Hello,

We run the automation team for a chain of grocery warehouses. Our night crews still wipe the freezer doors by hand, and we want a self-driving ultraviolet (UV-C) disinfection robot to take that over. We would build 20 a year for our own sites. Our fitters look after them, so tubes and drives must be changeable with hand tools while the machine stands on its wheels.

In one pass at 0.1 m/s or faster it should put 10 mJ/cm² at 254 nm on doors 0.5 to 1 m away, from 0.6 to 1.8 m above the floor. A second pass for the other side of the aisle is fine. Please use the lamps we stock: G36T8 tubes, 26 mm across and 1,199.4 mm between cap faces, with G13 pins, and 120 V ballasts on NEMA 5-15 plugs. It should treat for 2 hours on a charge, draw about 500 W, and run at 25.6 V to suit our chargers. Between aisles it travels at 1 m/s, over ramps of 1 in 20.

It may be 1,150 mm long, 800 mm wide with its wheels in any position, 2,300 mm high, and 140 kg. A sideways push of 100 N at 1.5 m must not tip it over. Empty pallets, 144 mm high, get left on the floor. It has to stop for those and for people, whichever way it moves, and the lamps must go out when anybody comes near. ISO 3691-4 applies. One person must be able to push a dead robot out of the way.

We can spend about $30,000 on each, parts and labour, and nothing on tooling. Our suppliers cover castings, joinery, machining, mouldings, extrusions, welding, sheet metal, rubber, printed parts and circuit boards, besides the usual catalogues.

Regards,
Warehouse automation

# The design

**Light on the doors**

The stocked tube settles most of the upper half. A tube is 1.2 m long, so one row just spans the 0.6 to 1.8 m band and fades at both ends. Two tubes end to end make 2.4 m, over the height limit. I stand them upright in two banks side by side, the rear one 285 mm higher. The tubes then cover 451 to 1,935 mm above the floor. Each bank is 398 mm wide, which gives a tower 800 mm long. A third bank would make about 1.2 m, too long.

The 500 W settles the number. Ten tubes take 360 W, or about 360 / 0.9 / 0.92 = 435 W from the battery after ballast and inverter losses. Twelve would take 522 W. I put all ten on the left. Five a side would leave each side with a single row and its weak ends. The price is a second pass and an off-centre weight.

If each tube gives 15 W of UV-C and a third of it reaches a 1.5 m band, 0.1 m/s gives 50 / (0.1 × 1.5) = 333 J/m², or 33 mJ/cm². The top and bottom of the band see mostly one bank, so I count on about half there.

Left open, the banks' ends would throw light fore and aft, at people in the aisle. Plywood plates 4 mm thick, as deep as the shelves, close the outer ends, and two short ones close the steps between the banks. A plate takes about an eighth of its bank's dose, because it hides each tube at the flattest angles. That leaves 33 × 7/8 = 29 mJ/cm², and 33 / 2 × 3/4 = 12 at the top and bottom of the band, where a bank has a plate at both ends.

The banks are varnished plywood: 12 mm panels with 25 mm shelves. Folded aluminium would also work, but plywood takes a screw anywhere, insulates the holders, and is cheap to rout at 20 a year. Its drawback is that it carries no earth. Bare aluminium strips, 6 mm thick, therefore join the reflectors, and a square duct joins the strips and shields the lower lamp leads. The leads are PTFE-insulated, because UV-C cracks ordinary jackets.

A tube turns a quarter in its twist-lock holders and comes out sideways through 29 mm open slots, once the guard is unscrewed. The guard is welded stainless mesh on four 6 mm rods a bank, with 41 mm of depth between rods and glass. Mesh and rods together leave about 80 % open, which cuts the 29 mJ/cm² to 23 and the 12 to about 10.

**Staying upright on a narrow base**

My working weight is the problem here. The budget is 109 kg, but adding up the pieces brings me nearer 124, so I carry 125 kg, or 1,226 N, in the load cases. An 8 mm deck in steel instead of 6061 would add 18 kg and break the limit of 140.

Two driven wheels stand at the front and two casters at the rear. A single rear caster would be simpler and always keep its three wheels down. But its tipping line passes only 111 mm from the middle. With the weight about 21 mm toward the lamps, it falls at 1,226 × 0.090 / 1.5 = 74 N. With two casters, even swung inward, the line lies near 200 mm, and the figure is about 145 N.

Four wheels on an uneven floor need some give, so the casters sit on a folded steel beam that rocks 2° each way on a 16 mm pin. Left free, it would behave like the single caster. Two gas spring plungers of 210 N hold it level. The one 152 mm out on the lamp side resists 32 N m, against 1,226 × 0.021 = 26 N m from the offset weight. Both batteries lie low, and the ballasts hang on the right, opposite the lamps.

The swivels are 212 mm from the middle, and a wheel swings 140 mm beyond its swivel. That makes 704 mm at worst, and I leave the rest of the 800 for steering error.

The tower is 40 mm slotted aluminium profile, sawn and drilled. A welded frame would be stiffer, but it needs a jig, and fittings could not be moved later.

**Drives that come off from below**

On the ramp the robot needs 61 N for the slope, 25 N for rolling and 62 N to gain 0.5 m/s². That is 148 N, or 7.4 N m at each 200 mm wheel. A 0.64 N m motor through 25:1 gives 16 N m before losses, and I rate the wheel at 10. At 1 m/s the motor turns at about 2,390 rpm, under its 3,000.

A reducer's output could carry the wheel directly, but the tyre's middle is 82 mm out from the mounting face. Two 6004 bearings, 35 mm between centres, take the load instead. With half the robot's weight on one wheel, the outer bearing sees 613 × 73 / 35 = 1,280 N, against a static rating of about 5 kN. The 20 mm axle bends at 613 × 38 / 785 = 30 MPa.

Each drive hangs on a milled cheek, whose foot is screwed up into the deck. With the front end jacked up and wheel, covers and bumper off, a drive drops out and the tower stays put. The spring-applied brakes have latching release levers, reached through a window in the front bumper.

**Stopping, and putting the lamps out**

Four laser scanners watch the floor. The front one hangs head down so that its beam lies at 126 mm, 18 below the top of a pallet. The others are at 146 mm astern and 185 mm on the flanks. Each has a travel field and a wider lamp field. Five infrared detectors at the top of the tower watch for people. All of them go to a two-channel safety relay, which cuts torque and lamp supply without the navigation computer in between. So do two stop buttons in series, on the right rear and left front posts. With only one, somebody at the opposite corner would have to walk round the machine to reach it.

There are two batteries. One large pack would be simpler, but the lamps could then run it flat and strand the robot. The lamps get 50 Ah: 1,280 Wh × 0.8 / 435 W = 2.35 h. Traction and logic get 20 Ah. The stocked ballasts want 120 V, so a 1 kW inverter sits on the deck with an outlet strip on a folded bridge above it. The bridge saves drilling the inverter.

**Made without tooling**

Trays, covers, bulkheads and straps are laser-cut and folded, mostly from 2 mm 5052. That asks for plain bends and screws that can be reached. The curved shell ends are printed in PA12 in three pieces each, since a mould would never pay back. Axles, hubs and bearing housings are turned. Motors, reducers, brakes, casters, scanners and switchgear are bought.

The base is built first: bulkheads and caps, drives, caster beam, battery and electronics, then sides and belly tray. The deck units follow, then the tower, the ballast panel, the lamp banks and their end plates. Tubes and guards go on last. Cables pass grommets in the bulkheads and deck, and none runs onto a caster or the rocking beam.

**What holds and what doesn't**

- Dose of 10 mJ/cm² over the band: not shown at the band's ends, where about 10 leaves nothing for ageing tubes. A more open guard or better reflectors must raise it. Then to be tested with a meter, at the band's ends above all.
- Stocked tubes, ballasts and plugs: met, with 1,201 mm between sprung holders for the 1,199.4 mm tube, and five outlets for five ballasts.
- 2 hours: met by calculation, 2.35 h for the lamps. The traction pack allows 512 Wh × 0.8 / 2 h = 205 W for the rest. 25.6 V: met by both packs, but your chargers need a plug to fit the two-circuit socket and bridge its pilot pins.
- 500 W: slightly exceeded by calculation, and to be measured. The lamps leave only 65 W for everything else, and the logic rail draws 25.6 × 3.5 = 90. That makes 525 W before the motors, so the electronics must shed 25 W and whatever the motors take, unless you can allow the excess.
- 1 m/s and the ramp: met by calculation, except at a ramp's head, where it must slow to 0.2 m/s to see pallets; I have to ask you whether that will do.
- Size: met, at 1,015 mm long, 704 wide with the casters at their worst, and about 2,020 high over the lamp leads.
- 140 kg: met by estimate, at about 124. To be weighed.
- 100 N push: met by estimate, with tipping at about 130 N once the beam has rocked onto its stop, but a drive wheel already lifts at about 100. To be tested.
- Pallets: to be tested ahead, where a tilt of 1° lifts the beam by 17 mm over a metre, almost to the pallet's top, while the brakes' 300 N stop it from 1 m/s in about 0.3 + 0.2 = 0.5 m; missed astern and at the flanks, where the beams pass over 144 mm. Turning and reversing are held to 0.3 m/s, which softens the contact but doesn't prevent it. The scanners there must come down to the front one's 126 mm, and what the wheels then hide has to be checked. Beyond the head of a 1 in 20 ramp the front beam rises 50 mm over a metre and misses too, until a pallet is within 18 / 0.05 = 360 mm of the drive wheels, or 255 mm of the bumper. The navigation computer must get the ramps on its map, and hold the robot to 0.2 m/s from a ramp's head, either way, until the casters are over it; neither is set up yet. With 0.3 s to react and 0.5 m/s² of braking, it then stops in 0.06 + 0.04 = 0.10 m.
- People, lamp cut-out and ISO 3691-4: to be tested and assessed.
- Pushing a dead robot: to be tested; I expect about 60 N.
- Service on its wheels: met for tubes, missed for drives, since the front end has to be jacked up and propped before one can come out. The gearmotor needs screws of its own, and the wheel's bearings, which only its face now keeps in their housing, need a retainer, so that it comes off while the wheel stays on; room to draw it inward has to be found. The posts' foot screws are reached only with the tower off.
- $30,000: not costed; parts and labour have to be priced before release. Profile, folded sheet, plywood and printed caps serve it, and no piece needs a mould or die of its own. Brushing the sheet edges is handwork that adds to the labour.

One weak spot can't stay. There is no side bumper. The casters shade part of the rear scanner's view, and a leg already touching a rear corner may go unseen. Pressure-sensitive edges on the sides and rear corners must stop the drives at a touch, and clear the swinging casters. Their stroke and fixing have to be worked out, since a caster reaches up to 352 mm from the middle and the side plates only 275.

Open points, not yet in the model that follows:

- Holding up its release: dose at the band's ends, power draw, the speed limit at ramps, the costing, scanner heights, pressure-sensitive edges, the bearings' retainer, and the gearmotor's screws and room.

design.py (build123d, millimetres) builds the pieces and their assembly, and ends with product, the parts list, where each made piece names the folder of its shop programs. Part 1 of 5:

FILE: design.py
"""Mobile UV-C disinfection robot: a two-wheel-drive cart under a slotted aluminium tower with two banks of tubes on its left side.
+y is forward, +x the robot's right, z = 0 the floor."""
import functools
import math

from build123d import *

X, Y, Z = Vector(1, 0, 0), Vector(0, 1, 0), Vector(0, 0, 1)
SIDES = (-1, 1)
CUT = Mode.SUBTRACT
CLEARANCE = {3: 3.4, 4: 4.5, 5: 5.5, 6: 6.6, 8: 9}
PITCH = {3: 0.5, 4: 0.7, 5: 0.8, 6: 1, 8: 1.25, 12: 1.75}

# Base shell
DECK, DECK_T = 320, 8
UNDER = DECK - DECK_T
SKIRT = 215
SHELL_H = DECK - SKIRT
HALF, SIDE_T = 272, 3
SHEET, SHEET_R = 2, 2
EDGE_CHAMFER, EDGE_ROUND, EDGE_DEBURR = 0.4, 0.5, 0.3  # cut edges that a hand meets: on flat sheets, on folded ones, and at sawn ends and open holes
ENDS = {"rear": (-1, 370, 432, 515), "front": (1, 445, 467, 485)}  # way, end of the deck, corner, tip
DECK_Y = (-ENDS["rear"][1], ENDS["front"][1])
CAP_WALL, CAP_EDGE, CAP_LIP, CAP_END_WALL, CAP_SPLIT, CAP_GAP = 3, 4, 10, 10, 120, 0.6
CAP_TOP = SHELL_H - CAP_GAP
CAP_SCREW_BACK, CAP_SCREW_Z = 11, (20, 58, 84)
CORNER_PAD_AT, CORNER_PAD_R, CORNER_PAD_H = (218, -15), 45, 2  # the round step on each rear corner
LUG_X, LUG_W, LUG_T, LUG_L, LUG_SCREW_BACK = {"centre": 75, "corner": 238}, 40, 12, 52, (12, 42)
RIB_TAPER = (25, 40)  # where a lug thins to the rib that runs on to the outer wall
LEDGE_Y, LEDGE_W, LEDGE_PLAY = {"rear": (55, 85), "front": (2, 22)}, 10, 0.5  # the corner caps lean on the middle one
BEAM_RELIEF = (48, 85)  # depth and height of the room for the caster beam in the rear caps
BELLY_Z, BELLY_HALF, BELLY_TOP_HALF, BELLY_REAR, BELLY_TAIL_HALF = 160, 80, 120, -450, 134
TAIL_GAP, TAIL_SCREW_X, TAIL_TAB_W, TAIL_LEDGE = 1, 50, 28, (16, 12, 12)  # behind the bay the belly is a tray of its own
BAY_Y = (-262, 286)  # the bulkheads; the tray ends at the front one and so drops past the drive wheels
BULKHEAD_FLANGE, BULKHEAD_SCREW = 24, 15
BULKHEAD_TOP_X, BULKHEAD_TRAY_X, BULKHEAD_SIDE_Z = (-235, -60, 60, 235), (-240, -150, 150, 240), (236, 282)
WAY_X, WAY_Z, WAY_D = 95, 232, 26  # cable ways in the bulkheads
DECK_WAY, CHARGE_WAY = (95, 30), (-95, 30)  # one for the stop circuit, one for the lamp battery's charge leads
MAT_X, MAT_Y, MAT_T = (188, 270), (-322, 358), 1.5
SWITCH_AT, SOCKET_AT, SWITCH_D, SOCKET_D = (115, 278), (108, 240), 22, 16
LIGHT_X, LIGHT_Z, LIGHT_L, LIGHT_H, LIGHT_R = 195, 282, 132, 32, 10
LIGHT_SLANT, LIGHT_TIP_R = 9, 4  # the outer end
LIGHT_SEAT, LENS_FLANGE, LIGHT_BOARD = 12, 4, (132, 52)
LIGHT_SCREWS = [(u, v) for u in (-40, 40) for v in (-21, 21)]
CAMERA_X, CAMERA_Z, CAMERA, CAMERA_SET = 58, 262, (90, 25, 25), 4  # stereo cameras
CAMERA_SCREWS, CAMERA_BOSSES = [(-22.5, 0), (22.5, 0)], [(0, -20), (0, 20)]
SCANNER, SCANNER_HEAD, REAR_SCANNER_AT = (80, 80, 48), (70, 32), (34, -395)  # the rear scanner's head looks out under the belly
SCANNER_BEAM = SCANNER[2] + SCANNER_HEAD[1] / 2
FRONT_SCANNER_Y, FRONT_BEAM_Z = 450, 126  # low enough to meet the boards of a 144 pallet
FLANK_SCANNER_X, FLANK_SCANNER_Y, FLANK_BEAM_Z, SCANNER_PLAY = 210, 20, 185, 2  # they look along the sides, past the casters
FLANKS = [(s * FLANK_SCANNER_X, FLANK_SCANNER_Y) for s in SIDES]
HANGER_W, HANGER_H, HANGER_SCREWS = 72, UNDER - FLANK_BEAM_Z - SCANNER_BEAM, [(u, v) for u in (-24, 24) for v in (-54, 54)]
SCANNER_BASE_SCREWS, SCANNER_SHOULDER_SCREWS = [(u, v) for v in (20, -20) for u in (-28, 28)], [(u, v) for u in (-33, 33) for v in (-33, 33)]
AERIAL_AT, AERIAL_H, AERIAL_STUD = (263, 436), 30, 12

# Drives; stations run outward along the axle from the cheek's inner face
WHEEL_D, WHEEL_W, WHEEL_X, AXLE_Y = 200, 50, 225, 395
AXLE_Z = WHEEL_D / 2
RATIO = 25
CHEEK_X, CHEEK_T, CHEEK_HALF, CHEEK_CHAMFER, CHEEK_R = 143, 12, 50, 20, 3
CHEEK_FOOT, CHEEK_FOOT_SCREWS, CHEEK_FOOT_SUNK = (72, 100, 10), [(u, v) for u in (-26, 26) for v in (-38, 38)], 1
CHEEK_TOP = UNDER - CHEEK_FOOT[2] - AXLE_Z
CHEEK_TOP_Y, CHEEK_EDGE_Z, COVER_TOP = (-36, 0, 36), (0, 72), 108
FRONT_COVER_T, FRONT_COVER_R = 3, 4
BUMPER_T, BUMPER_OUT, BUMPER_Z, BUMPER_LIP = 3, 105, (-44, 112), 35  # ahead of and above the axle
BUMPER_WINDOW_HALF, BUMPER_WINDOW_Z, BUMPER_SCREWS = 140, (-14, 40), [(y, 99) for y in (-36, 36)]
PILOT_D, PILOT_L, FLANGE_PCD = 50, 2.8, 70
BEARING_BORE, BEARING_D, BEARING_W, BEARING_AT = 20, 42, 12, (3, 38)  # 6004
HOUSING_FLANGE_D, HOUSING_FLANGE_T, HOUSING_D, HOUSING_LIP_D, HOUSING_END = 84, 10, 54, 36, 53
COLLAR_AT, COLLAR_D = BEARING_AT[1] + BEARING_W, 26
HUB_AT = WHEEL_X - CHEEK_X - WHEEL_W / 2
HUB_END, HUB_D, HUB_FLANGE_D, HUB_FLANGE_T, HUB_PCD, WEB_T = HUB_AT + WHEEL_W, 36, 76, 10, 58, 10
WEB_AT = HUB_AT + (WHEEL_W - WEB_T) / 2
STUB_D, STUB_END, STUB_SHOULDER, AXLE_THREAD, AXLE_END = 14, -23, -1, 12, 130
CLIP_T, CLIP_GROOVE_D, CLIP_GROOVE_W = 1.2, 19, 1.3  # DIN 471 20
KEYS = {"stub": (5, 18, -12, STUB_D / 2 - 3), "hub": (6, 32, 81, BEARING_BORE / 2 - 3.5)}  # DIN 6885: width, length, station, floor of the seat
HUB_KEYWAY = 12.8
REDUCER_END, MOTOR_END, BRAKE_END, ENCODER_END = -58, -100, -122, -132
MOTOR_D, ROTOR_SHAFT, ROTOR_FLAT, BRAKE_D, BRAKE_PCD, ENCODER_D, ENCODER_PCD = 80, 8, 3.3, 56, 46, 36, 27
LEVER_AT, LEVER_OUT, LEVER_L, LEVER_W, LEVER_KNOB, LEVER_SWING = (MOTOR_END + BRAKE_END) / 2, 33, 52, 6, 12, 20  # the brakes' hand release
LEVER_X, LEVER_ROOM = CHEEK_X + LEVER_AT, 8
REDUCER_D, FLAT_ANGLE, HUB_PLAY, SET_SCREW, ACCESS_D = 59, 135, 0.02, (3, 3), 4  # the flat looks out between the screws and the sockets
SHAFT_HUBS = {"reducer": (-46, 16, REDUCER_D), "brake": (-109.5, 14, BRAKE_D), "encoder": (-127, 14, ENCODER_D)}  # station of the set screw, hub, case

# Casters and their rocking beam
CASTER_X, CASTER_Y, CASTER_H, TRAIL = 212, -348, 243, 40
CASTER_PLATE, CASTER_HOLES = (80, 105, 5), [(u, v) for u in (-30, 30) for v in (-40, 40)]  # caster plate 105 x 80, holes 80 x 60
BEAM_HALF, BEAM_W, BEAM_H, BEAM_T, PIVOT_Z, ROCK = 254, 124, 45, 4, 270, 2
BLOCK, BLOCK_SCREWS, BLOCK_COUNTERBORE, BLOCK_ACCESS = (60, 112, 60), [(u, v) for u in (-20, 20) for v in (-6, 34)], (11, 47), 12
PIN_D, PIN_THREAD, PIN_HEAD, PIN_SHANK, PIN_TAIL, PIN_FLATS = 16, 12, (24, 6), 120.5, 27, 19
BUSH_D, BUSH_L, BUSH_FLANGE = 20, 20, (28, 1.6)
PLUNGER_D, PLUNGER_L, PLUNGER_STROKE, PLUNGER_NUT = 16, 65, 20, (24, 8)
PLUNGER_X = (-152, 48)  # two gas springs hold the beam level, up to 32 N m on the side that carries the lamps and 10 N m on the other
BEAM_STOP_X, BEAM_STOP_Y, BEAM_STOP_L, BEAM_STOP_HEAD, BEAM_STOP_NUT = 152, 34, 70, (13, 5.3), (13, 6.8)
BEAM_STOP_TOP = UNDER - (BEAM_STOP_X + BEAM_STOP_HEAD[0] / 2) * math.sin(math.radians(ROCK))

# Tower of 40 x 40 profile with slot 8
PROFILE, SLOT_W, SLOT_LIP, SLOT_DEPTH, CORE_D = 40, 8.2, 4.3, 12.5, 6.8
FACE = PROFILE / 2
TOWER_W, TOWER_L, TOWER_TOP, RAIL_TOP, DECK_CROSS_Y = 370, 800, 1940, 780, 100
POST_X, POST_Y, POST_FOOT = TOWER_W / 2 - FACE, TOWER_L / 2 - FACE, DECK + PROFILE
POST_L, CROSS_L, TOP_RAIL_L = TOWER_TOP - POST_FOOT, TOWER_W - 2 * PROFILE, TOWER_L - 2 * PROFILE
FRAME_HOLE, FOOT_BORE, POST_WASHER_T = 8.5, 14, 0.8
GUSSET, GUSSET_T = 120, 6
GUSSET_HOLES = [(FACE, FACE), *((FACE + PROFILE * k, FACE) for k in (1, 2)), *((FACE, FACE + PROFILE * k) for k in (1, 2))]
BRACKET_Y, BRACKET_WALL, BRACKET_WEB, BRACKET_ACCESS = (-345, 380), 6, 3, 15
STOP_AT, STOP_BOX, STOP_SCREW_Z = (144, 1200), (60, 60, 45), 21
DETECTOR_SCREW, SIDE_DETECTORS = 26, [(-1, 140), (-1, 300), (1, -245)]  # side and y
RESET_Z, RESET_BOX, RESET_D, RESET_SCREWS = 1100, (30, 84, 26), 16, [(0, -32), (0, 32)]  # on the front of the right front post
TIE_W, TIE_T, POST_TIE_Z, PANEL_TIE_Z = 4.8, 1.2, 591, {"rear": (1297, 1812), "front": (1309, 1697)}
LONG_TIE_Z, LONG_TIE_TAIL = 406, [(11, 0), (21, 30), (35, 65), (28, 93)]

# Ballast panel
PAN_Z, PAN_T, PAN_SPACER, PAN_FLANGE, PAN_DOT, PAN_DOT_PITCH = (1235, 1740), 1.5, 12, 13, 3.5, 13
PAN_RETURN, PAN_RETURN_HALF = 30, 355  # the upper and lower edges are folded in between the posts
PAN_X = TOWER_W / 2 + PAN_SPACER
PAN_SCREWS = [(s * POST_Y, z) for s in SIDES for z in (1270, 1725)]
BALLAST, BALLAST_Z, BALLAST_Y = (70, 225, 34), 1577, [-300 + 110 * k for k in range(5)]
BALLAST_SCREWS = [(u, v) for u in (-20, 20) for v in (-122.5, 122.5)]

# Lamp banks
PLY_T, BANK_W, BANK_Y = 12, 398, 201
BANKS = {"rear": (-1, 690), "front": (1, 405)}  # way, height of the foot
BANK_X = -TOWER_W / 2 - PLY_T
SHELF_T, SHELF_W, SHELF_Z, SHELF_SCREW_Y = 25, 90, (0, 660, 1221), 170
TUBE_D, TUBE_L, TUBE_OUT, TUBE_PITCH, TUBE_SLOT = 26, 1199.4, 30, 68, 29  # G36T8
TUBE_Y = [TUBE_PITCH * k for k in range(-2, 3)]
LAMP_PIN_D, LAMP_PIN_L, LAMP_PIN_PITCH = 2.4, 7.2, 12.7  # G13
HOLDER_T, HOLDER_SCREW, HOLDER_SLOT = 20, 25, (2.7, 8)
HOLDER_SPRUNG = (SHELF_Z[2] - HOLDER_T - TUBE_L) / 2  # how far the sprung discs stand out with a tube in
DUCT, DUCT_WALL, DUCT_Y, DUCT_NOTCH, DUCT_ACCESS = 15, 1.5, 102, (17, 23), 6.5
BANK_H = SHELF_Z[2] + SHELF_T
END_T, END_SCREW_OUT, TIE_NOTCH = 2 * BANK_Y - BANK_W, 50, (3, 8)  # the plates at the banks' ends are as thick as the gap between the banks
STEP_H = BANKS["rear"][1] - BANKS["front"][1] + SHELF_T
DUCT_BUSH = (6, 2)  # spigot and flange
DUCT_Z = (100, BANK_H - DUCT_BUSH[1])
REFLECTOR_L, REFLECTOR_T, REFLECTOR_R, REFLECTOR_Z = 470, 0.5, 1, (410, 923)
REFLECTOR_RIDGE, REFLECTOR_FLAT, REFLECTOR_RIM = 3.5, (8, 18), (32.75, 30.25)  # ridge and flanks throw the light past the tube
REFLECTOR_SCREW, REFLECTOR_EDGE = (sum(REFLECTOR_FLAT) / 2, 223), 0.2
BOND, BOND_SCREW_Y, BOND_EARTH_Y, BOND_WAY = (372, 18, 6), 34, 178, 55  # the strips under the reflectors' ends
BOND_Z = [z + s * REFLECTOR_SCREW[1] for z in REFLECTOR_Z for s in SIDES]
PANEL_BOLT_Z = {"rear": (840, 1270, 1415, 1490, 1870), "front": (550, 1000, 1140, 1590)}
GUARD_WIRE, GUARD_PITCH, GUARD_MESHES, GUARD_SCREW_Y, STRIP_W = 1.6, (76.2, 12.7), (5, 97), 186, 18  # welded mesh 3 x 1/2 inch
GUARD_Z = SHELF_Z[1] + SHELF_T / 2 - 4 * GUARD_PITCH[1]  # each row of screws finds the middle of a mesh
GUARD_BAR_D, GUARD_BAR_SLOT, GUARD_BAR_Y = 6, 6.2, [TUBE_PITCH * k for k in (-2.5, -0.5, 0.5, 2.5)]
GUARD_BAR_OUT = SHELF_W - GUARD_BAR_D / 2
GUARD_STUD_Y, GUARD_WASHER_T = TUBE_Y[-1], 1.2
PANELS = {  # bank, lower and upper edge, windows (y0, y1, z0, z1)
    "rear lower": ("rear", 690, 1435, [(-335, -55, 914, 1282)]),
    "rear upper": ("rear", 1435, 2000, [(-335, -75, 1524, 1805)]),
    "front": ("front", 405, 1768, [(45, 325, 606, 990), (55, 275, 1158, 1370)])}
WINDOW_R, PILOT = 4, 2.5
SPLICE, SPLICE_Z, SPLICE_SCREWS = (54, 60), (790, 1435), [(u, v) for u in (-16, 16) for v in (-18, 18)]
BUNDLE_AT, BUNDLE_TIE_Z, BUNDLE_R = (-169, -38), (1272, 992), 13

# Electrical units: width, length, height, screw size, screw holes
UNITS = {
    "Motor controller": (104, 84, 28, 4, [(u, v) for u in (-58, 58) for v in (-30, 30)]),
    "Navigation computer": (112, 118, 40, 4, [(u, v) for u in (-62, 62) for v in (-45, 45)]),
    "Safety relay": (104, 150, 40, 4, [(u, v) for u in (-58, 58) for v in (-55, 55)]),
    "Contactor": (42, 42, 44, 4, [(-27, 0), (27, 0)]),
    "Fuse holder": (56, 26, 22, 4, [(-34, 0), (34, 0)]),
    "Fuse block": (60, 44, 25, 4, [(-36, 0), (36, 0)]),
    "Charge fuse": (20, 30, 25, 4, [(0, -21), (0, 21)]),
    "Charge diode": (36, 40, 16, 4, [(0, -26), (0, 26)]),
    "Isolator": (50, 50, 40, 4, [(-31, 0), (31, 0)]),
    "Precharge resistor": (16, 30, 15, 4, [(0, -21), (0, 21)]),
    "Stop receiver": (22, 50, 110, 4, [(0, 35), (0, 57)]),
    "Inverter": (236, 340, 90, 4, [(u, v) for u in (-124, 124) for v in (-120, 120)]),
    "Outlet strip": (70, 286, 75, 4, [(0, -149), (0, 149)])}
EAR_T = 2
BAY_UNITS = {"Motor controller-1": (0, 215), "Navigation computer-1": (-190, 160), "Safety relay-1": (190, -140), "Contactor-1": (165, 200), "Precharge resistor-1": (235, 200),
             "Fuse holder-1": (45, 80), "Fuse block-1": (95, 130), "Charge diode-1": (-12, 125), "Charge diode-2": (-85, 110)}
DECK_UNITS = {"Inverter-1": (8, -215), "Isolator-1": (55, 360), "Contactor-2": (-55, 360), "Precharge resistor-2": (-118, 345), "Stop receiver-1": (-133, -375), "Charge fuse-1": (0, 408)}
BRIDGE_AT, BRIDGE_L, BRIDGE_PLAY, BRIDGE_GAP = (DECK_UNITS["Inverter-1"][0], -208), 170, 1, 2  # the bridge stands clear of the inverter's sides and lid
BRIDGE_W, BRIDGE_H = UNITS["Inverter"][0] + 2 * BRIDGE_PLAY, UNITS["Inverter"][2] + BRIDGE_GAP
BRIDGE_TOP = DECK + BRIDGE_H + SHEET
BRIDGE_WINDOW, BRIDGE_WINDOW_Z, BRIDGE_R, BRIDGE_STUD_EDGE = (90, 50), 50, 4, 8
BRIDGE_FOOT, BRIDGE_HEEL = (12, 200), 0.5  # the feet run on past the legs, so that a driver has room at their screws
BRIDGE_FOOT_X = BRIDGE_W / 2 + SHEET + SHEET_R + BRIDGE_HEEL + BRIDGE_FOOT[0] / 2
BRIDGE_HOLES = [(s * BRIDGE_FOOT_X, way * (BRIDGE_FOOT[1] - BRIDGE_FOOT[0]) / 2) for s in SIDES for way in SIDES]
OUTLET_STRIP_AT, OUTLET_Y, OUTLET_Z = (23, -222), [-125 + 28 * k for k in range(5)], 38
INVERTER_OUTLETS = [(-88, 26), (-30, 26)]
PLUG = (24, 22, 34)
TRACTION_BATTERY, TRACTION_Y, TRACTION_STRAP_Y, TRACTION_STRAP_X = (150, 240, 130), -100, (-172, -28), 90
LAMP_BATTERY, LAMP_BATTERY_Y, LAMP_STRAP_Y, LAMP_STRAP_X = (242, 175, 190), 212, (150, 274), 134  # L2 case
BATTERIES = {"Traction": (TRACTION_BATTERY, TRACTION_Y, TRACTION_STRAP_Y, TRACTION_STRAP_X), "Lamp": (LAMP_BATTERY, LAMP_BATTERY_Y, LAMP_STRAP_Y, LAMP_STRAP_X)}
STRAP_W, STRAP_TOE, BATTERY_PLAY, BATTERY_R = 25, 9, 0.5, 4
BATTERY_LIP, BATTERY_LIP_BACK = 20, 20  # the trays' lips: how high, and how far they end from corners and straps
PAD_L, PAD_T, PAD_ROOM = 50, 6, 4  # foam, squeezed between strap and lid beside each leg, where the strap is stiff
BOARD, BOARD_T, BOARD_HOLES = (100, 64), 1.6, [(u, v) for u in (-45, 45) for v in (-27, 27)]
BOARD_PLUGS = {"bus": (-26, 25), "in 1": (10, 25), "in 2": (26, 25), "out 1": (10, -25), "out 2": (25, -25)}
BOARD_R, BOARD_HOLE, VOLTS = 2, 3.2, 25.6
BAY_BOARD_AT, STANDOFF_L = (-190, -110), 10
BOX, BOX_AT, BOX_WALL, BOX_BOSS, LID_T = (124, 72, 52), (-70, -142), 3, 14, 3
BOX_FEET, LID_SCREWS, BOX_WAY_Z = [(-25, 0), (25, 0)], [(u, v) for u in (-57, 57) for v in (-31, 31)], 35
SOUNDER_AT, SOUNDER_D, SOUNDER_L = (10, 37), 16, 16
EARTH_BAR, EARTH_BAR_SCREW, EARTH_BAR_X = (160, 20, GUSSET_T), 68, (-36, -12, 12, 36)
EARTH_STUD, EARTH_WASHER_T = (280, 1300), 0.6
EARTH_LUG_T, BATTERY_LUG_T, BATTERY_POST = 0.8, 1.5, (20, 6)
TERMINAL_FUSE, FUSE_BAR_T, FUSE_STUD_X, FUSE_STUD_TOP, FUSE_SLEEVE = (20, 12), 3, 34, 28, (11, 13)
FUSE_TOP, BOOT_WALL = FUSE_BAR_T + TERMINAL_FUSE[1], 2
RING_LUGS = {"Earth lug": (5.3, 10, EARTH_LUG_T, 4.6, 20), "Battery lug": (8.4, 16, BATTERY_LUG_T, 8, 26)}  # hole, ring, thickness, barrel, length


# ---------------------------------------------------------------- features

def frame(origin, z=Z, x=None):
    """A plane through origin that looks along z."""
    z = Vector(z)
    return Plane(Vector(origin), x_dir=x if x is not None else (Y if abs(z.X) > 0.9 else X), z_dir=z)


def at(origin, z=Z, x=None):
    return frame(origin, z, x).location


def ring(count, diameter, start=0):
    return [(diameter / 2 * math.cos(a), diameter / 2 * math.sin(a)) for a in (math.radians(start + 360 * k / count) for k in range(count))]


def block(x, y, z, mode=Mode.ADD):
    """A box between two limits on each axis."""
    with Locations(tuple(sum(span) / 2 for span in (x, y, z))):
        Box(*(abs(span[1] - span[0]) for span in (x, y, z)), mode=mode)


def rods(points, way, diameter, length, mode=Mode.ADD):
    """Round bosses that start at points and run along way."""
    with Locations(*(at(point, way) for point in points)):
        Cylinder(diameter / 2, length, align=(Align.CENTER, Align.CENTER, Align.MIN), mode=mode)


def holes(points, way, diameter, depth):
    rods(points, way, diameter, depth, CUT)


def on_z(points, z):
    return [(u, v, z) for u, v in points]


def turned(profile, mode=Mode.ADD):
    """Revolves a (radius, z) outline about z."""
    with BuildSketch(Plane.XZ, mode=Mode.PRIVATE) as half:
        Polygon(*profile, align=None)
    revolve(half.sketch, Axis.Z, mode=mode)


def slab(plane, length, width, radius, thickness, mode=Mode.ADD):
    """Extrudes a rectangle with round corners."""
    with BuildSketch(plane, mode=Mode.PRIVATE) as outline:
        RectangleRounded(length, width, radius)
    extrude(outline.sketch, thickness, dir=plane.z_dir, mode=mode)


def prism(plane, corners, thickness, mode=Mode.ADD):
    with BuildSketch(plane, mode=Mode.PRIVATE) as outline:
        Polygon(*corners, align=None)
    extrude(outline.sketch, thickness, dir=plane.z_dir, mode=mode)


def hexagon(z, flats, height, mode=Mode.ADD):
    prism(Plane.XY.offset(z), ring(6, flats / math.cos(math.radians(30))), height, mode)


def folded(plane, line, length, t=SHEET, r=SHEET_R):
    """A folded sheet whose middle follows line on plane, with inside bend radius r, extruded over length."""
    points = [Vector(p) for p in line]
    ways = [(b - a).normalized() for a, b in zip(points, points[1:])]
    with BuildSketch(plane, mode=Mode.PRIVATE) as section:
        with BuildLine():
            for side in SIDES:
                here = points[0] + Z.cross(ways[0]) * side * t / 2
                for corner, a, b in zip(points[1:], ways, ways[1:]):
                    setback = (r + t / 2) * math.tan(math.radians(a.get_angle(b)) / 2)
                    start, end = corner - a * setback + Z.cross(a) * side * t / 2, corner + b * setback + Z.cross(b) * side * t / 2
                    Line(here, start)
                    TangentArc(start, end, tangent=a)
                    here = end
                Line(here, points[-1] + Z.cross(ways[-1]) * side * t / 2)
            for end, way in ((points[0], ways[0]), (points[-1], ways[-1])):
                Line(end - Z.cross(way) * t / 2, end + Z.cross(way) * t / 2)
        make_face()
    extrude(section.sketch, length, dir=plane.z_dir)


def cut_edges(sheet):
    """Where the two skins of a sheet end, but for its round holes."""
    faces, meeting, found = sheet.faces().sort_by(SortBy.AREA), {}, []
    for face in faces:
        for edge in face.edges():
            meeting.setdefault(edge, []).append(face)
    for _ in SIDES:
        skin = [faces.pop()]
        for face in skin:
            for edge in face.edges():
                beyond = next(other for other in meeting[edge] if other != face)
                if beyond.normal_at(edge @ 0.5).dot(face.normal_at(edge @ 0.5)) < 0.99:
                    found.append(edge)
                elif beyond in faces:
                    faces.remove(beyond)
                    skin.append(beyond)
    return [edge for edge in found if not edge.is_closed]


def break_edges(sheet, feature, size):
    """A chamfer or a fillet all round both skins; with no size the sheet stays as the laser leaves it."""
    if size:
        feature(cut_edges(sheet), size)


def across(y):
    """The x-z plane at y; extrusions from it run toward -y."""
    return Plane.XZ.offset(-y)


# ---------------------------------------------------------------- standard parts

def shank(d, length):
    lead = min(0.12 * d, 0.6)
    return [(0, 0), (0, -length), (d / 2 - lead, -length), (d / 2, lead - length), (d / 2, 0)]


@functools.cache
def make_button_screw(d, length):
    """ISO 7380"""
    head, high, key = {3: 5.7, 4: 7.6, 5: 9.5, 8: 14}[d] / 2, 0.55 * d, {3: 2, 4: 2.5, 5: 3, 8: 5}[d]
    with BuildPart() as screw:
        turned([*shank(d, length), (head, 0), (head, 0.15 * high), (0.9 * head, 0.42 * high), (0.68 * head, 0.76 * high), (0.42 * head, high), (0, high)])
        hexagon(0.45 * high, key, high, CUT)
    return screw.part


@functools.cache
def make_cap_screw(d, length):
    """ISO 4762"""
    head, key = {3: 5.5, 4: 7, 5: 8.5, 6: 10, 8: 13}[d] / 2, {3: 2.5, 4: 3, 5: 4, 6: 5, 8: 6}[d]
    with BuildPart() as screw:
        turned([*shank(d, length), (head, 0), (head, 0.9 * d), (0.9 * head, d), (0, d)])
        hexagon(0.45 * d, key, d, CUT)
    return screw.part


@functools.cache
def make_countersunk_screw(d, length):
    """ISO 10642"""
    with BuildPart() as screw:
        turned([*shank(d, length)[:-1], (d / 2, -0.62 * d), (1.12 * d, 0)])
        hexagon(-0.42 * d, {5: 3, 6: 4}[d], d, CUT)
    return screw.part


def make_set_screw(d, length):
    """ISO 4026"""
    with BuildPart() as screw:
        turned(shank(d, length))
        hexagon(-0.4 * d, d / 2, d, CUT)
    return screw.part


def make_hex_screw(d, length, flats, high):
    """ISO 4017"""
    with BuildPart() as screw:
        hexagon(0, flats, high)
        turned([(0, 0), (flats, 0), (flats, high - flats / 2 * math.tan(math.radians(30))), (flats / 2, high), (0, high)], Mode.INTERSECT)
        turned(shank(d, length))
    return screw.part


def cross_recess(top, d):
    for length, width in ((d, 0.25 * d), (0.25 * d, d)):
        block((-length / 2, length / 2), (-width / 2, width / 2), (top - 0.35 * d, top), CUT)


@functools.cache
def make_tapping_screw(d, length):
    with BuildPart() as screw:
        turned([(0, -length), (0.1 * d, -length), (d / 2, 0.8 * d - length), (d / 2, 0), (0.945 * d, 0), (0.945 * d, 0.48 * d), (0.63 * d, 0.83 * d), (0, 0.83 * d)])
        cross_recess(0.83 * d, d)
    return screw.part


def make_wood_screw(d, length):
    with BuildPart() as screw:
        turned([(0, -length), (0.15, -length), (d / 2, 1.2 * d - length), (d / 2, -d / 2), (d, 0), (0, 0)])
        cross_recess(0, d)
    return screw.part


@functools.cache
def make_lock_nut(d):
    """ISO 10511"""
    flats, high, total = {4: (7, 3.2, 5), 8: (13, 6.8, 9.2), 12: (18, 10.8, 14.4)}[d]
    with BuildPart() as nut:
        hexagon(0, flats, high)
        turned([(0, high), (0.47 * flats, high), (0.4 * flats, total), (0, total)])
        holes([(0, 0, 0)], Z, d, total)
    return nut.part


@functools.cache
def make_sleeve(bore, outside, length, start=0):
    """Washers, spacers, inserts and bearing rings."""
    with BuildPart() as sleeve:
        turned([(bore / 2, start), (outside / 2, start), (outside / 2, start + length), (bore / 2, start + length)])
    return sleeve.part


CLINCH_SHANK = 5.4


def make_clinch_nut():
    with BuildPart() as nut:
        turned([(2, -0.9), (CLINCH_SHANK / 2, -0.9), (CLINCH_SHANK / 2, 0), (3.95, 0), (3.95, 2), (2, 2)])
    return nut.part


def make_bearing_outer_ring():
    with BuildPart() as outer:
        turned([(13.55, 0.3), (18, 0.3), (18, 0), (BEARING_D / 2, 0), (BEARING_D / 2, BEARING_W), (18, BEARING_W), (18, BEARING_W - 0.3), (13.55, BEARING_W - 0.3)])
    return outer.part


def make_circlip():
    with BuildPart() as clip:
        rods([(0.6, 0, 0)], Z, 23.4, CLIP_T)
        block((-13.4, -9), (-4.5, 4.5), (0, CLIP_T))
        holes([(0, 0, 0)], Z, CLIP_GROOVE_D, CLIP_T)
        holes(on_z([(-11.3, -2.6), (-11.3, 2.6)], 0), Z, 2, CLIP_T)
        block((-14, 0), (-0.6, 0.6), (0, CLIP_T), CUT)
    return clip.part


def key_shape(plane, seat, height, mode=Mode.ADD):
    width, length = KEYS[seat][:2]
    with BuildSketch(plane, mode=Mode.PRIVATE) as outline:
        SlotOverall(length, width)
    extrude(outline.sketch, height, dir=plane.z_dir, mode=mode)


def make_key(seat):
    with BuildPart() as key:
        key_shape(Plane.XY, seat, KEYS[seat][0])
    return key.part


@functools.cache
def make_slot_nut(d):
    """For slot 8; its origin lies on the profile's face. A sprung ball on the slot's floor keeps it where it is put."""
    with BuildPart() as nut:
        prism(Plane.YZ.offset(-11), [(-3.9, -1.8), (-3.9, -SLOT_LIP), (-6.75, -SLOT_LIP), (-6.75, -8), (-5, -9.8), (5, -9.8), (6.75, -8), (6.75, -SLOT_LIP), (3.9, -SLOT_LIP), (3.9, -1.8)], 22)
        with Locations((7.5, 0, 2.5 - SLOT_DEPTH)):
            Sphere(2.5)
        holes([(0, 0, 0)], -Z, d, 10)
    return nut.part


def make_foot_bracket():
    reach = PROFILE - BRACKET_WEB * math.sqrt(2)
    with BuildPart() as bracket:
        prism(across(19), [(0, 0), (PROFILE, 0), (PROFILE, BRACKET_WALL), (BRACKET_WALL, PROFILE), (0, PROFILE)], 38)
        prism(across(19), [(BRACKET_WALL, BRACKET_WALL), (reach, BRACKET_WALL), (BRACKET_WALL, reach)], 38, CUT)
        for start, way in ((Vector(FACE, 0, 0), Z), (Vector(0, 0, FACE), X)):
            holes([start], way, CLEARANCE[8], BRACKET_WALL)
            holes([start + way * BRACKET_WALL], way, BRACKET_ACCESS, PROFILE)
    return bracket.part


def make_grommet(wall):
    hole, bore, rim = WAY_D / 2, WAY_D / 2 - 3, WAY_D / 2 + 1.5
    with BuildPart() as grommet:
        turned([(bore, -3), (rim - 1, -3), (rim, -1.5), (rim, 0), (hole, 0), (hole, wall), (rim, wall), (rim, wall + 1.5), (rim - 1, wall + 3), (bore, wall + 3)])
    return grommet.part


def barrel_end(name):
    *_, barrel, length = RING_LUGS[name]
    return 0, length, barrel / 2 + 0.2


def make_ring_lug(name):
    hole, outside, thickness, barrel, length = RING_LUGS[name]
    with BuildPart() as lug:
        rods([(0, 0, 0)], Z, outside, thickness)
        block((-0.4 * barrel, 0.4 * barrel), (0, length - 10), (0, thickness))
        rods([barrel_end(name)], -Y, barrel, 12)
        holes([(0, 0, 0)], Z, hole, thickness)
    return lug.part


def make_clinch_stud(d, length):
    with BuildPart() as stud:
        turned([(r, -z) for r, z in shank(d, length)])
    return stud.part


def make_nut(d, flats, height):
    with BuildPart() as nut:
        hexagon(0, flats, height)
        holes([(0, 0, 0)], Z, d, height)
    return nut.part


def make_battery_pad():
    with BuildPart() as pad:
        slab(Plane.XY, PAD_L, STRAP_W, 2, -PAD_T)
    return pad.part


def make_standoff(d, flats, length, stud, depth):
    with BuildPart() as standoff:
        turned(shank(d, stud))
        hexagon(0, flats, length)
        holes([(0, 0, length)], -Z, d, depth)
    return standoff.part


def make_cable_tie(out, tail=()):
    """A tie round a post, and round out millimetres of panel on its left; tail is the line of an end that is left uncut."""
    with BuildPart() as tie:
        slab(frame((-out / 2, 0, -TIE_W / 2)), PROFILE + out + 2 * TIE_T, PROFILE + 2 * TIE_T, TIE_T, TIE_W)
        block((-FACE - out, FACE), (-FACE, FACE), (-TIE_W, TIE_W), CUT)
        block((FACE + TIE_T, FACE + 5), (8, 15), (-3.5, 3.5))
        if tail:
            folded(Plane.YZ.offset(FACE + 2), tail, TIE_W, TIE_T, 50)
    return tie.part


def make_bundle_tie():
    """A cable tie on its adhesive saddle; the saddle's foot lies at x = 0."""
    out = BUNDLE_AT[0] + TOWER_W / 2
    with BuildPart() as tie:
        block((0, 3), (-14, 14), (-9, 9))
        rods([(out, 0, -TIE_W / 2)], Z, 2 * (BUNDLE_R + TIE_T), TIE_W)
        holes([(out, 0, -TIE_W / 2)], Z, 2 * BUNDLE_R - 0.4, TIE_W)
    return tie.part


# ---------------------------------------------------------------- base shell

def cap_plan(end):
    """Depth at the corner, depth at the tip and radius of an end of the shell."""
    _, seam, corner, tip = ENDS[end]
    return corner - seam, tip - seam, (HALF ** 2 + (tip - corner) ** 2) / (2 * (tip - corner))


def cap_face(end, x, z):
    """The plane that touches an end's curved face at x and at height z, in the cap's coordinates."""
    _, tip, radius = cap_plan(end)
    angle = math.asin(x / radius)
    return frame((x, tip - radius * (1 - math.cos(angle)), z - SKIRT), (math.sin(angle), math.cos(angle), 0), (-math.cos(angle), math.sin(angle), 0))


def cap_place(end):
    way, seam = ENDS[end][:2]
    return at((0, way * seam, SKIRT), Z, X * way)


def cap_lugs(side):
    return [side * LUG_X["corner"]] if side else [s * LUG_X["centre"] for s in SIDES]


def cap_outline(end, x, inset, z, start=CAP_GAP):
    _, tip, radius = cap_plan(end)
    with BuildSketch(Plane.XY.offset(z), mode=Mode.PRIVATE) as plan:
        with Locations((0, tip - radius)):
            Circle(radius - inset)
        with Locations((sum(x) / 2, start)):
            Rectangle(abs(x[1] - x[0]), 2 * tip, align=(Align.CENTER, Align.MIN), mode=Mode.INTERSECT)
    return plan.sketch


def light_shape(plane, outer, inset, thickness, mode=Mode.ADD):
    """A tail light's outline, round at its inner end and slanted at the end that outer points to."""
    long, high = LIGHT_L / 2 - inset, LIGHT_H / 2 - inset
    with BuildSketch(plane, mode=Mode.PRIVATE) as outline:
        Polygon(*[(outer * u, v) for u, v in ((-long, -high), (long - LIGHT_SLANT, -high), (long, high), (-long, high))][::outer], align=None)
        fillet([v for v in outline.vertices() if v.X * outer < 0], LIGHT_R - inset)
        fillet([v for v in outline.vertices() if v.X * outer > 0], LIGHT_TIP_R - inset)
    extrude(outline.sketch, thickness, dir=plane.z_dir, mode=mode)


def make_cap(end, side):
    """One of the three printed pieces of an end; side is 0 for the middle one. y runs outward from the end of the deck, z up from the skirt."""
    corner, tip, radius = cap_plan(end)
    span = (side * (CAP_SPLIT + CAP_GAP), side * HALF) if side else (-CAP_SPLIT, CAP_SPLIT)
    room = (side * (CAP_SPLIT + CAP_GAP + CAP_WALL), side * (HALF - CAP_END_WALL)) if side else (CAP_WALL - CAP_SPLIT, CAP_SPLIT - CAP_WALL)
    lug_top, lug_low, rim, roof = UNDER - SKIRT, UNDER - SKIRT - LUG_T, CAP_TOP - CAP_LIP, CAP_TOP - 1
    with BuildPart() as cap:
        extrude(cap_outline(end, span, 0, 0), CAP_TOP, dir=Z)
        fillet(cap.edges().group_by(Axis.Z)[-1].filter_by(GeomType.CIRCLE), CAP_EDGE)
        extrude(cap_outline(end, room, CAP_WALL, CAP_WALL, -1), CAP_TOP - 2 * CAP_WALL, dir=Z, mode=CUT)
        extrude(cap_outline(end, (side * CAP_SPLIT, room[1]) if side else (-HALF, HALF), CAP_LIP, 0, -1), rim, dir=Z, mode=CUT)
        if end == "rear":
            block((CAP_END_WALL - HALF, HALF - CAP_END_WALL), (0, BEAM_RELIEF[0]), (0, BEAM_RELIEF[1]), CUT)
            block((-HALF, HALF), (0, 20), (0, 50), CUT)
        with BuildPart(mode=Mode.PRIVATE) as lugs:
            for x in cap_lugs(side):
                prism(Plane.YZ.offset(x - LUG_W / 2), [(-LUG_L, lug_top), (-LUG_L, lug_low), (RIB_TAPER[0], lug_low), (RIB_TAPER[1], rim), (tip + 5, rim), (tip + 5, roof),
                                                       (CAP_GAP, roof), (CAP_GAP, lug_top)], LUG_W)
                if not side:
                    block((x, math.copysign(CAP_SPLIT, x)), LEDGE_Y[end], (lug_low, roof))
                    block((x, math.copysign(CAP_SPLIT + LEDGE_W, x)), LEDGE_Y[end], (lug_low, rim - LEDGE_PLAY))
            extrude(cap_outline(end, (-HALF, HALF), CAP_WALL - 1, 0, -LUG_L), CAP_TOP, dir=Z, mode=Mode.INTERSECT)
        add(lugs.part)
        holes([(x, -back, lug_top) for x in cap_lugs(side) for back in LUG_SCREW_BACK], -Z, 6, LUG_T)
        if side:
            holes([(side * HALF, corner - CAP_SCREW_BACK, z) for z in CAP_SCREW_Z], X * -side, 5, CAP_END_WALL)
        if end == "rear" and side:
            light = cap_face(end, side * LIGHT_X, LIGHT_Z)
            with BuildPart(mode=Mode.PRIVATE) as seat:
                slab(light.offset(-LIGHT_SEAT), LIGHT_L + 8, LIGHT_BOARD[1] + 2, 3, LIGHT_SEAT)
                extrude(cap_outline(end, span, 1, 0), CAP_TOP, dir=Z, mode=Mode.INTERSECT)
            add(seat.part)
            light_shape(light.offset(-LIGHT_SEAT), -side, 0, LIGHT_SEAT + 1, CUT)
            holes([light.from_local_coords(p) for p in on_z(LIGHT_SCREWS, -LIGHT_SEAT)], light.z_dir, 2.3, 8.2)
            with BuildPart(mode=Mode.PRIVATE) as pad:
                rods([(side * CORNER_PAD_AT[0], CORNER_PAD_AT[1], CAP_TOP)], Z, 2 * CORNER_PAD_R, CORNER_PAD_H)
                fillet(pad.edges().group_by(Axis.Z)[-1], CORNER_PAD_H - 0.5)
                block((side * (TOWER_W / 2 + 2), side * HALF), (CAP_GAP, tip), (0, 2 * SHELL_H), Mode.INTERSECT)
            add(pad.part)
        if end == "rear" and not side:
            back, low = -BELLY_REAR - ENDS[end][1] + 0.5, BELLY_Z - SKIRT
            extrude(cap_outline(end, room, CAP_WALL / 2, 0, back), CAP_WALL, dir=Z)
            prism(across(back + CAP_WALL), [(-BELLY_HALF, low), (BELLY_HALF, low), (BELLY_TOP_HALF, 0), (-BELLY_TOP_HALF, 0)], CAP_WALL)
            wide, deep, high = TAIL_LEDGE
            for x in (-TAIL_SCREW_X, TAIL_SCREW_X):  # ledges for the tail tray
                block((x - wide / 2, x + wide / 2), (back - deep - 0.5, back + 1), (low + SHEET, low + SHEET + high))
                holes([(x, back - deep / 2 - 0.5, low + SHEET)], Z, 5, high)
        if end == "front" and not side:
            for eye in (cap_face(end, s * CAMERA_X, CAMERA_Z) for s in SIDES):
                seat_z = -CAMERA_SET - CAMERA[2]
                slab(eye.offset(-CAMERA_SET), CAMERA[0] - 6, CAMERA[1] - 6, 8, CAMERA_SET + 1, CUT)
                rods([eye.from_local_coords(p) for p in on_z(CAMERA_BOSSES, seat_z)], eye.z_dir, 10, -seat_z - 1)
                holes([eye.from_local_coords(p) for p in on_z(CAMERA_BOSSES, seat_z)], eye.z_dir, 2.3, 13)
    return cap.part


def make_rear_centre_cap():
    return make_cap("rear", 0)


def make_rear_left_cap():
    return make_cap("rear", 1)


def make_rear_right_cap():
    return make_cap("rear", -1)


def make_front_centre_cap():
    return make_cap("front", 0)


def make_front_left_cap():
    return make_cap("front", -1)


def make_front_right_cap():
    return make_cap("front", 1)


def make_lens(outer):
    radius, back = cap_plan("rear")[2], -LIGHT_SEAT - LENS_FLANGE
    with BuildPart() as lens:
        slab(Plane.XY.offset(back), LIGHT_L + 5, LIGHT_BOARD[1], 3, LENS_FLANGE)
        light_shape(Plane.XY.offset(back), outer, 0.5, 20)
        rods([(0, -LIGHT_H, -radius)], Y, 2 * radius + 1, 2 * LIGHT_H, Mode.INTERSECT)
        with BuildPart(mode=Mode.PRIVATE) as room:
            light_shape(Plane.XY.offset(back), outer, 2.5, 20)
            rods([(0, -LIGHT_H, -radius)], Y, 2 * radius - 4, 2 * LIGHT_H, Mode.INTERSECT)
        add(room.part, mode=CUT)
        holes(on_z(LIGHT_SCREWS, back), Z, CLEARANCE[3], LENS_FLANGE)
    return lens.part


def make_tail_light_lens():
    return make_lens(-1)


def make_right_tail_light_lens():
    return make_lens(1)


def make_tail_light_board():
    with BuildPart() as board:
        slab(Plane.XY, *LIGHT_BOARD, BOARD_R, BOARD_T)
        holes(on_z(LIGHT_SCREWS, 0), Z, BOARD_HOLE, BOARD_T)
    return board.part


def make_control_board():
    with BuildPart() as board:
        slab(Plane.XY, *BOARD, BOARD_R, BOARD_T)
        holes(on_z(BOARD_HOLES, 0), Z, BOARD_HOLE, BOARD_T)
    return board.part


def make_camera_plate():
    with BuildPart() as plate:
        slab(Plane.XY, 56, 52, 5, SHEET)
        holes(on_z(CAMERA_SCREWS + CAMERA_BOSSES, 0), Z, CLEARANCE[3], SHEET)
    return plate.part


def shifted(points, by):
    return [(u + by[0], v + by[1]) for u, v in points]


def kind(copy):
    return copy.rpartition("-")[0]


def bay_board_holes():
    return shifted([(v, u) for u, v in BOARD_HOLES], BAY_BOARD_AT)


BULKHEAD_SCREWS = [(x, y + way * BULKHEAD_SCREW) for way, y in zip(SIDES, BAY_Y) for x in BULKHEAD_TOP_X]
CAPS = {f"{end.capitalize()} {part} cap": (end, hand * ENDS[end][0]) for end in ENDS for part, hand in (("centre", 0), ("left", -1), ("right", 1))}
CAP_LUG_SCREWS = [(name, (ENDS[end][0] * x, ENDS[end][0] * (ENDS[end][1] - back))) for name, (end, side) in CAPS.items() for x in cap_lugs(side) for back in LUG_SCREW_BACK]
LUG_SCREWS = [point for _, point in CAP_LUG_SCREWS]
STRAP_SCREWS = [(s * x, y) for *_, ys, x in BATTERIES.values() for y in ys for s in SIDES]
BAY_SCREWS, DECK_UNIT_SCREWS = ([p for copy, place in units.items() for p in shifted(UNITS[kind(copy)][4], place)] for units in (BAY_UNITS, DECK_UNITS))
FLANK_SCREWS = [p for flank in FLANKS for p in shifted(HANGER_SCREWS, flank)]
BRIDGE_SCREWS = shifted(BRIDGE_HOLES, BRIDGE_AT)
FOOT_SCREWS = [(s * (TOWER_W / 2 + FACE), y) for s in SIDES for y in BRACKET_Y]
CHEEK_FEET = [(s * (CHEEK_X + CHEEK_T / 2), AXLE_Y) for s in SIDES]

DRIVE_SCREWS, PIVOT_SCREWS = [p for foot in CHEEK_FEET for p in shifted(CHEEK_FOOT_SCREWS, foot)], shifted(BLOCK_SCREWS, (0, CASTER_Y))  # both go in from below
DECK_TAPPED = {3: bay_board_holes(), 4: BULKHEAD_SCREWS + BAY_SCREWS + FLANK_SCREWS + DECK_UNIT_SCREWS + BRIDGE_SCREWS, 5: STRAP_SCREWS, 6: [*DRIVE_SCREWS, *PIVOT_SCREWS, AERIAL_AT], 8: FOOT_SCREWS}
COUNTERSINK_D = {5: 11.3, 6: 13.5}  # ISO 10642


def make_deck_plate(edge=EDGE_CHAMFER):
    with BuildPart() as deck:
        block((-HALF, HALF), DECK_Y, (0, DECK_T))
        break_edges(deck, chamfer, edge)
        holes(on_z((DECK_WAY, CHARGE_WAY), 0), Z, WAY_D, DECK_T)
        for thread, points in DECK_TAPPED.items():
            holes(on_z(points, 0), Z, thread, DECK_T)
        with Locations(*on_z(LUG_SCREWS, DECK_T)):
            CounterSinkHole(CLEARANCE[5] / 2, COUNTERSINK_D[5] / 2, counter_sink_angle=90)
    return deck.part


def make_deck_mat():
    with BuildPart() as mat:
        slab(Plane.XY, MAT_X[1] - MAT_X[0], MAT_Y[1] - MAT_Y[0], 4, MAT_T)
    return mat.part


SIDE_CAP_SCREWS = [(way * (corner - CAP_SCREW_BACK), SKIRT + z) for way, _, corner, _ in ENDS.values() for z in CAP_SCREW_Z]
SIDE_SCREWS = SIDE_CAP_SCREWS + [(y + way * BULKHEAD_SCREW, z) for way, y in zip(SIDES, BAY_Y) for z in BULKHEAD_SIDE_Z]


def make_side_plate(controls, edge=EDGE_CHAMFER):
    """It lies flat: x is the robot's y, and y the height over the skirt."""
    rear, front = -ENDS["rear"][2], ENDS["front"][2]
    with BuildPart() as plate:
        slab(frame(((rear + front) / 2, SHELL_H / 2, 0)), front - rear, SHELL_H, 3, SIDE_T)
        break_edges(plate, chamfer, edge)
        holes(on_z(shifted(SIDE_SCREWS, (0, -SKIRT)), 0), Z, 5, SIDE_T)
        if controls:
            for (y, z), d in ((SWITCH_AT, SWITCH_D), (SOCKET_AT, SOCKET_D)):
                holes([(y, z - SKIRT, 0)], Z, d + 0.4, SIDE_T)
    return plate.part


def make_left_side_plate():
    return make_side_plate(False)


def make_right_side_plate():
    return make_side_plate(True)


def make_bulkhead():
    """The web lies between y = 0 and y = SHEET, and +y points away from the bay; z is the height over the floor."""
    mid, bend, floor = SHEET / 2, SHEET + SHEET_R, SKIRT + SHEET
    web_half, top, low = HALF - 2 * bend, UNDER - 2 * bend, floor + 2 * bend
    tongue, tab, keel = BELLY_TOP_HALF - 4, BELLY_Z + SHEET, BELLY_Z + SHEET + 2 * bend
    with BuildPart() as bulkhead:
        block((-web_half, web_half), (0, SHEET), (low, top))
        prism(across(SHEET), [(-tongue, low), (-tongue, floor), (-BELLY_HALF - 3, keel), (BELLY_HALF + 3, keel), (tongue, floor), (tongue, low)], SHEET)
        folded(Plane.YZ.offset(-web_half), [(mid, top), (mid, UNDER - mid), (BULKHEAD_FLANGE, UNDER - mid)], 2 * web_half)
        for side in SIDES:
            folded(Plane.YZ.offset(min(side * web_half, side * (tongue + 12))), [(mid, low), (mid, floor + mid), (SHEET - BULKHEAD_FLANGE, floor + mid)], web_half - tongue - 12)
            folded(Plane.XY.offset(low), [(side * web_half, mid), (side * (HALF - mid), mid), (side * (HALF - mid), BULKHEAD_FLANGE)], top - low)
            holes([(side * HALF, BULKHEAD_SCREW, z) for z in BULKHEAD_SIDE_Z], X * -side, CLINCH_SHANK, SHEET)
            folded(Plane.YZ.offset(side * TAIL_SCREW_X - TAIL_TAB_W / 2), [(mid, keel), (mid, tab + mid), (BULKHEAD_FLANGE, tab + mid)], TAIL_TAB_W)
            holes([(side * TAIL_SCREW_X, BULKHEAD_SCREW, tab)], Z, CLINCH_SHANK, SHEET)
        holes([(x, BULKHEAD_SCREW, UNDER) for x in BULKHEAD_TOP_X], -Z, CLEARANCE[4], SHEET)
        holes([(x, SHEET - BULKHEAD_SCREW, floor) for x in BULKHEAD_TRAY_X], Z, CLINCH_SHANK, SHEET)
        holes([(s * WAY_X, 0, WAY_Z) for s in SIDES], Y, WAY_D, SHEET)
    return bulkhead.part


TRAY_SCREWS = [(x, y + way * (SHEET - BULKHEAD_SCREW)) for way, y in zip(SIDES, BAY_Y) for x in BULKHEAD_TRAY_X]
TAIL_SCREWS = [(s * TAIL_SCREW_X, y) for y in (BAY_Y[0] - BULKHEAD_SCREW, BELLY_REAR + TAIL_LEDGE[1] / 2) for s in SIDES]


def trough(rear, front, edge):
    """The belly's section, with wings out to edge."""
    mid = SHEET / 2
    half = [(BELLY_HALF, BELLY_Z + mid), (BELLY_TOP_HALF, SKIRT + mid), (edge, SKIRT + mid)]
    folded(across(front), [(-x, z) for x, z in half[::-1]] + half, front - rear)


def make_belly_tray(edge=EDGE_ROUND):
    """It closes the bay, and when let down past the flank scanners slides out sideways between the wheels."""
    with BuildPart() as tray:
        trough(BAY_Y[0] - SHEET, BAY_Y[1] + SHEET, HALF - 1)
        holes(on_z(TRAY_SCREWS, SKIRT), Z, 5.5, SHEET)
        for flank in on_z(FLANKS, SKIRT):
            slab(frame(flank), *(size + 2 * SCANNER_PLAY for size in SCANNER[:2]), 6, SHEET, CUT)
        break_edges(tray, fillet, edge)
    return tray.part


def make_tail_tray():
    """It lies between the casters and carries the rear scanner."""
    with BuildPart() as tray:
        trough(BELLY_REAR, BAY_Y[0] - SHEET - TAIL_GAP, BELLY_TAIL_HALF)
        holes(on_z(TAIL_SCREWS, BELLY_Z), Z, 5.5, SHEET)
        holes([(*REAR_SCANNER_AT, BELLY_Z)], Z, SCANNER_HEAD[0] + 2, SHEET)
        holes(on_z(shifted(SCANNER_SHOULDER_SCREWS, REAR_SCANNER_AT), BELLY_Z), Z, CLEARANCE[4], SHEET)
    return tray.part


def hat(inside, height, toe, width):
    """A hat section across x, inside wide and height high under its crown; its feet lie on z = 0 and end at toe."""
    mid = SHEET / 2
    side = [(inside / 2 + mid, height + mid), (inside / 2 + mid, mid), (toe, mid)]
    folded(across(width / 2), [(-x, z) for x, z in side[::-1]] + side, width)


def make_scanner_hanger():
    """A flank scanner hangs on it from the deck, and so stays in line when the belly tray comes off; x is the robot's y."""
    with BuildPart() as hanger:
        hat(SCANNER[1], HANGER_H - SHEET, HANGER_SCREWS[-1][1] + 8, HANGER_W)
        holes([(v, u, 0) for u, v in HANGER_SCREWS], Z, CLEARANCE[4] + 1, SHEET)
        holes(on_z(SCANNER_BASE_SCREWS, HANGER_H), -Z, CLEARANCE[4], SHEET)
    return hanger.part


def make_strap(use, edge=0):
    (width, _, height), _, _, hole_x = BATTERIES[use]
    with BuildPart() as strap:
        hat(width + 2 * BATTERY_PLAY, height + PAD_ROOM, hole_x + STRAP_TOE, STRAP_W)
        break_edges(strap, fillet, edge)
        holes([(s * hole_x, 0, 0) for s in SIDES], Z, CLEARANCE[5] + 0.5, SHEET)
    return strap.part


def make_traction_battery_strap():
    return make_strap("Traction")


def make_lamp_battery_strap(edge=EDGE_ROUND):
    return make_strap("Lamp", edge)


def make_battery_tray(use):
    """Four lips locate the battery's plain case, and the straps' screws pass through four tongues."""
    (width, length, _), middle, straps, hole_x = BATTERIES[use]
    mid, long, short = SHEET / 2, width - 2 * BATTERY_LIP_BACK, straps[1] - straps[0] - STRAP_W - 2 * BATTERY_LIP_BACK
    with BuildPart() as tray:
        for plane, size, lip in ((Plane.YZ.offset(-long / 2), length, long), (across(short / 2), width, short)):
            out = size / 2 + BATTERY_PLAY + mid
            folded(plane, [(-out, BATTERY_LIP), (-out, mid), (out, mid), (out, BATTERY_LIP)], lip)
        for y in straps:
            slab(frame((0, y - middle, 0)), 2 * (hole_x + STRAP_TOE), STRAP_W, 2, SHEET)
            holes([(s * hole_x, y - middle, 0) for s in SIDES], Z, CLEARANCE[5], SHEET)
    return tray.part


def make_traction_battery_tray():
    return make_battery_tray("Traction")


def make_lamp_battery_tray():
    return make_battery_tray("Lamp")


STRIP_STUDS = shifted(shifted(UNITS["Outlet strip"][4], OUTLET_STRIP_AT), [-v for v in BRIDGE_AT])
BOX_STUDS = shifted(shifted([(v, u) for u, v in BOX_FEET], BOX_AT), [-v for v in BRIDGE_AT])


def make_inverter_bridge(edge=EDGE_ROUND):
    """It stands on the deck astride the inverter, and carries outlet strip and relay box on flush studs. The windows leave the inverter's ribs in the air."""
    with BuildPart() as bridge:
        hat(BRIDGE_W, BRIDGE_H, BRIDGE_FOOT_X, BRIDGE_L)
        for side in SIDES:
            slab(frame((side * BRIDGE_FOOT_X, 0, 0)), *BRIDGE_FOOT, BRIDGE_R, SHEET)
            slab(frame((side * BRIDGE_W / 2, 0, BRIDGE_WINDOW_Z), X * side), *BRIDGE_WINDOW, BRIDGE_R, SHEET, CUT)
        for (x, rear), (_, front) in (STRIP_STUDS, BOX_STUDS):  # the crown runs on in tongues under the two
            slab(frame((x, (rear + front) / 2, BRIDGE_H)), UNITS["Outlet strip"][0], front - rear + 2 * BRIDGE_STUD_EDGE, BRIDGE_R, SHEET)
        fillet([e for e in bridge.edges().filter_by(Axis.Z).group_by(Axis.Z)[-1] if math.isclose(abs(e.center().Y), BRIDGE_L / 2)], SHEET)  # the tongues' roots
        break_edges(bridge, fillet, edge)
        holes(on_z(BRIDGE_HOLES, 0), Z, CLEARANCE[4] + 0.5, SHEET)
        holes(on_z(STRIP_STUDS + BOX_STUDS, BRIDGE_H), Z, 4, SHEET)
    return bridge.part


# ---------------------------------------------------------------- drives: z runs outward along the axle, x points up

FLANGE_HOLES = ring(4, FLANGE_PCD, 45)
MOTOR_HOLES = ring(4, FLANGE_PCD)
BRAKE_HOLES = ring(3, BRAKE_PCD, 60)
ENCODER_HOLES = ring(2, ENCODER_PCD, 90)
HUB_HOLES = ring(4, HUB_PCD, 45)
CHEEK_OUTLINE = [(CHEEK_TOP, -CHEEK_HALF), (CHEEK_CHAMFER - CHEEK_HALF, -CHEEK_HALF), (-CHEEK_HALF, CHEEK_CHAMFER - CHEEK_HALF),
                 (-CHEEK_HALF, CHEEK_HALF - CHEEK_CHAMFER), (CHEEK_CHAMFER - CHEEK_HALF, CHEEK_HALF), (CHEEK_TOP, CHEEK_HALF)]
TAP_DEPTH = {5: 14, 6: 20}


def make_drive_cheek():
    with BuildPart() as cheek:
        prism(Plane.XY, CHEEK_OUTLINE, CHEEK_T)
        fillet(cheek.edges().filter_by(Axis.Z).filter_by_position(Axis.X, -CHEEK_HALF - 1, 0), CHEEK_R)
        turned([(0, 0), (PILOT_D / 2 + 0.5, 0), (PILOT_D / 2, 0.5), (PILOT_D / 2, CHEEK_T - 0.5), (PILOT_D / 2 + 0.5, CHEEK_T), (0, CHEEK_T)], CUT)
        holes(on_z(FLANGE_HOLES, 0), Z, CLEARANCE[5], CHEEK_T)
        holes([(CHEEK_TOP, y, CHEEK_T / 2) for y in CHEEK_TOP_Y], -X, 6, TAP_DEPTH[6])
        holes([(z, y, 0) for y, z in BUMPER_SCREWS], Z, 8, CHEEK_T)
        for side in SIDES:
            holes([(x, side * CHEEK_HALF, CHEEK_T / 2) for x in CHEEK_EDGE_Z], Y * -side, 5, TAP_DEPTH[5])
    return cheek.part


def make_cheek_foot():
    """It is screwed onto the cheek on the bench, and under the deck from below."""
    with BuildPart() as foot:
        slab(Plane.XY, *CHEEK_FOOT[:2], CHEEK_R, CHEEK_FOOT[2])
        with Locations(*((0, y, CHEEK_FOOT[2]) for y in CHEEK_TOP_Y)):
            CounterSinkHole(CLEARANCE[6] / 2, COUNTERSINK_D[6] / 2, counter_sink_angle=90)
        with Locations(*(at(point, -Z) for point in on_z(CHEEK_FOOT_SCREWS, 0))):
            CounterSinkHole(CLEARANCE[6] / 2, COUNTERSINK_D[6] / 2 + CHEEK_FOOT_SUNK, counter_sink_angle=90)
    return foot.part


def cover_sheet(t, r, top, reach=0):
    """Half of the case round the motors; its origin lies on the axle. With reach, its upper edge is folded outward that far from the axle."""
    out, half = CHEEK_HALF + t / 2, CHEEK_X + CHEEK_T
    folded(Plane.YZ.offset(-half), [(reach, top)] * bool(reach) + [(out, top), (out, CHEEK_CHAMFER - out), (out - CHEEK_CHAMFER, -out - 0.5), (0.5, -out - 0.5)], 2 * half, t, r)
    holes([(s * (CHEEK_X + CHEEK_T / 2), CHEEK_HALF, z) for s in SIDES for z in CHEEK_EDGE_Z], Y, 6, t)


def make_drive_cover(edge=EDGE_ROUND):
    with BuildPart() as cover:
        cover_sheet(SHEET, SHEET_R, COVER_TOP)
        break_edges(cover, fillet, edge)
    return cover.part
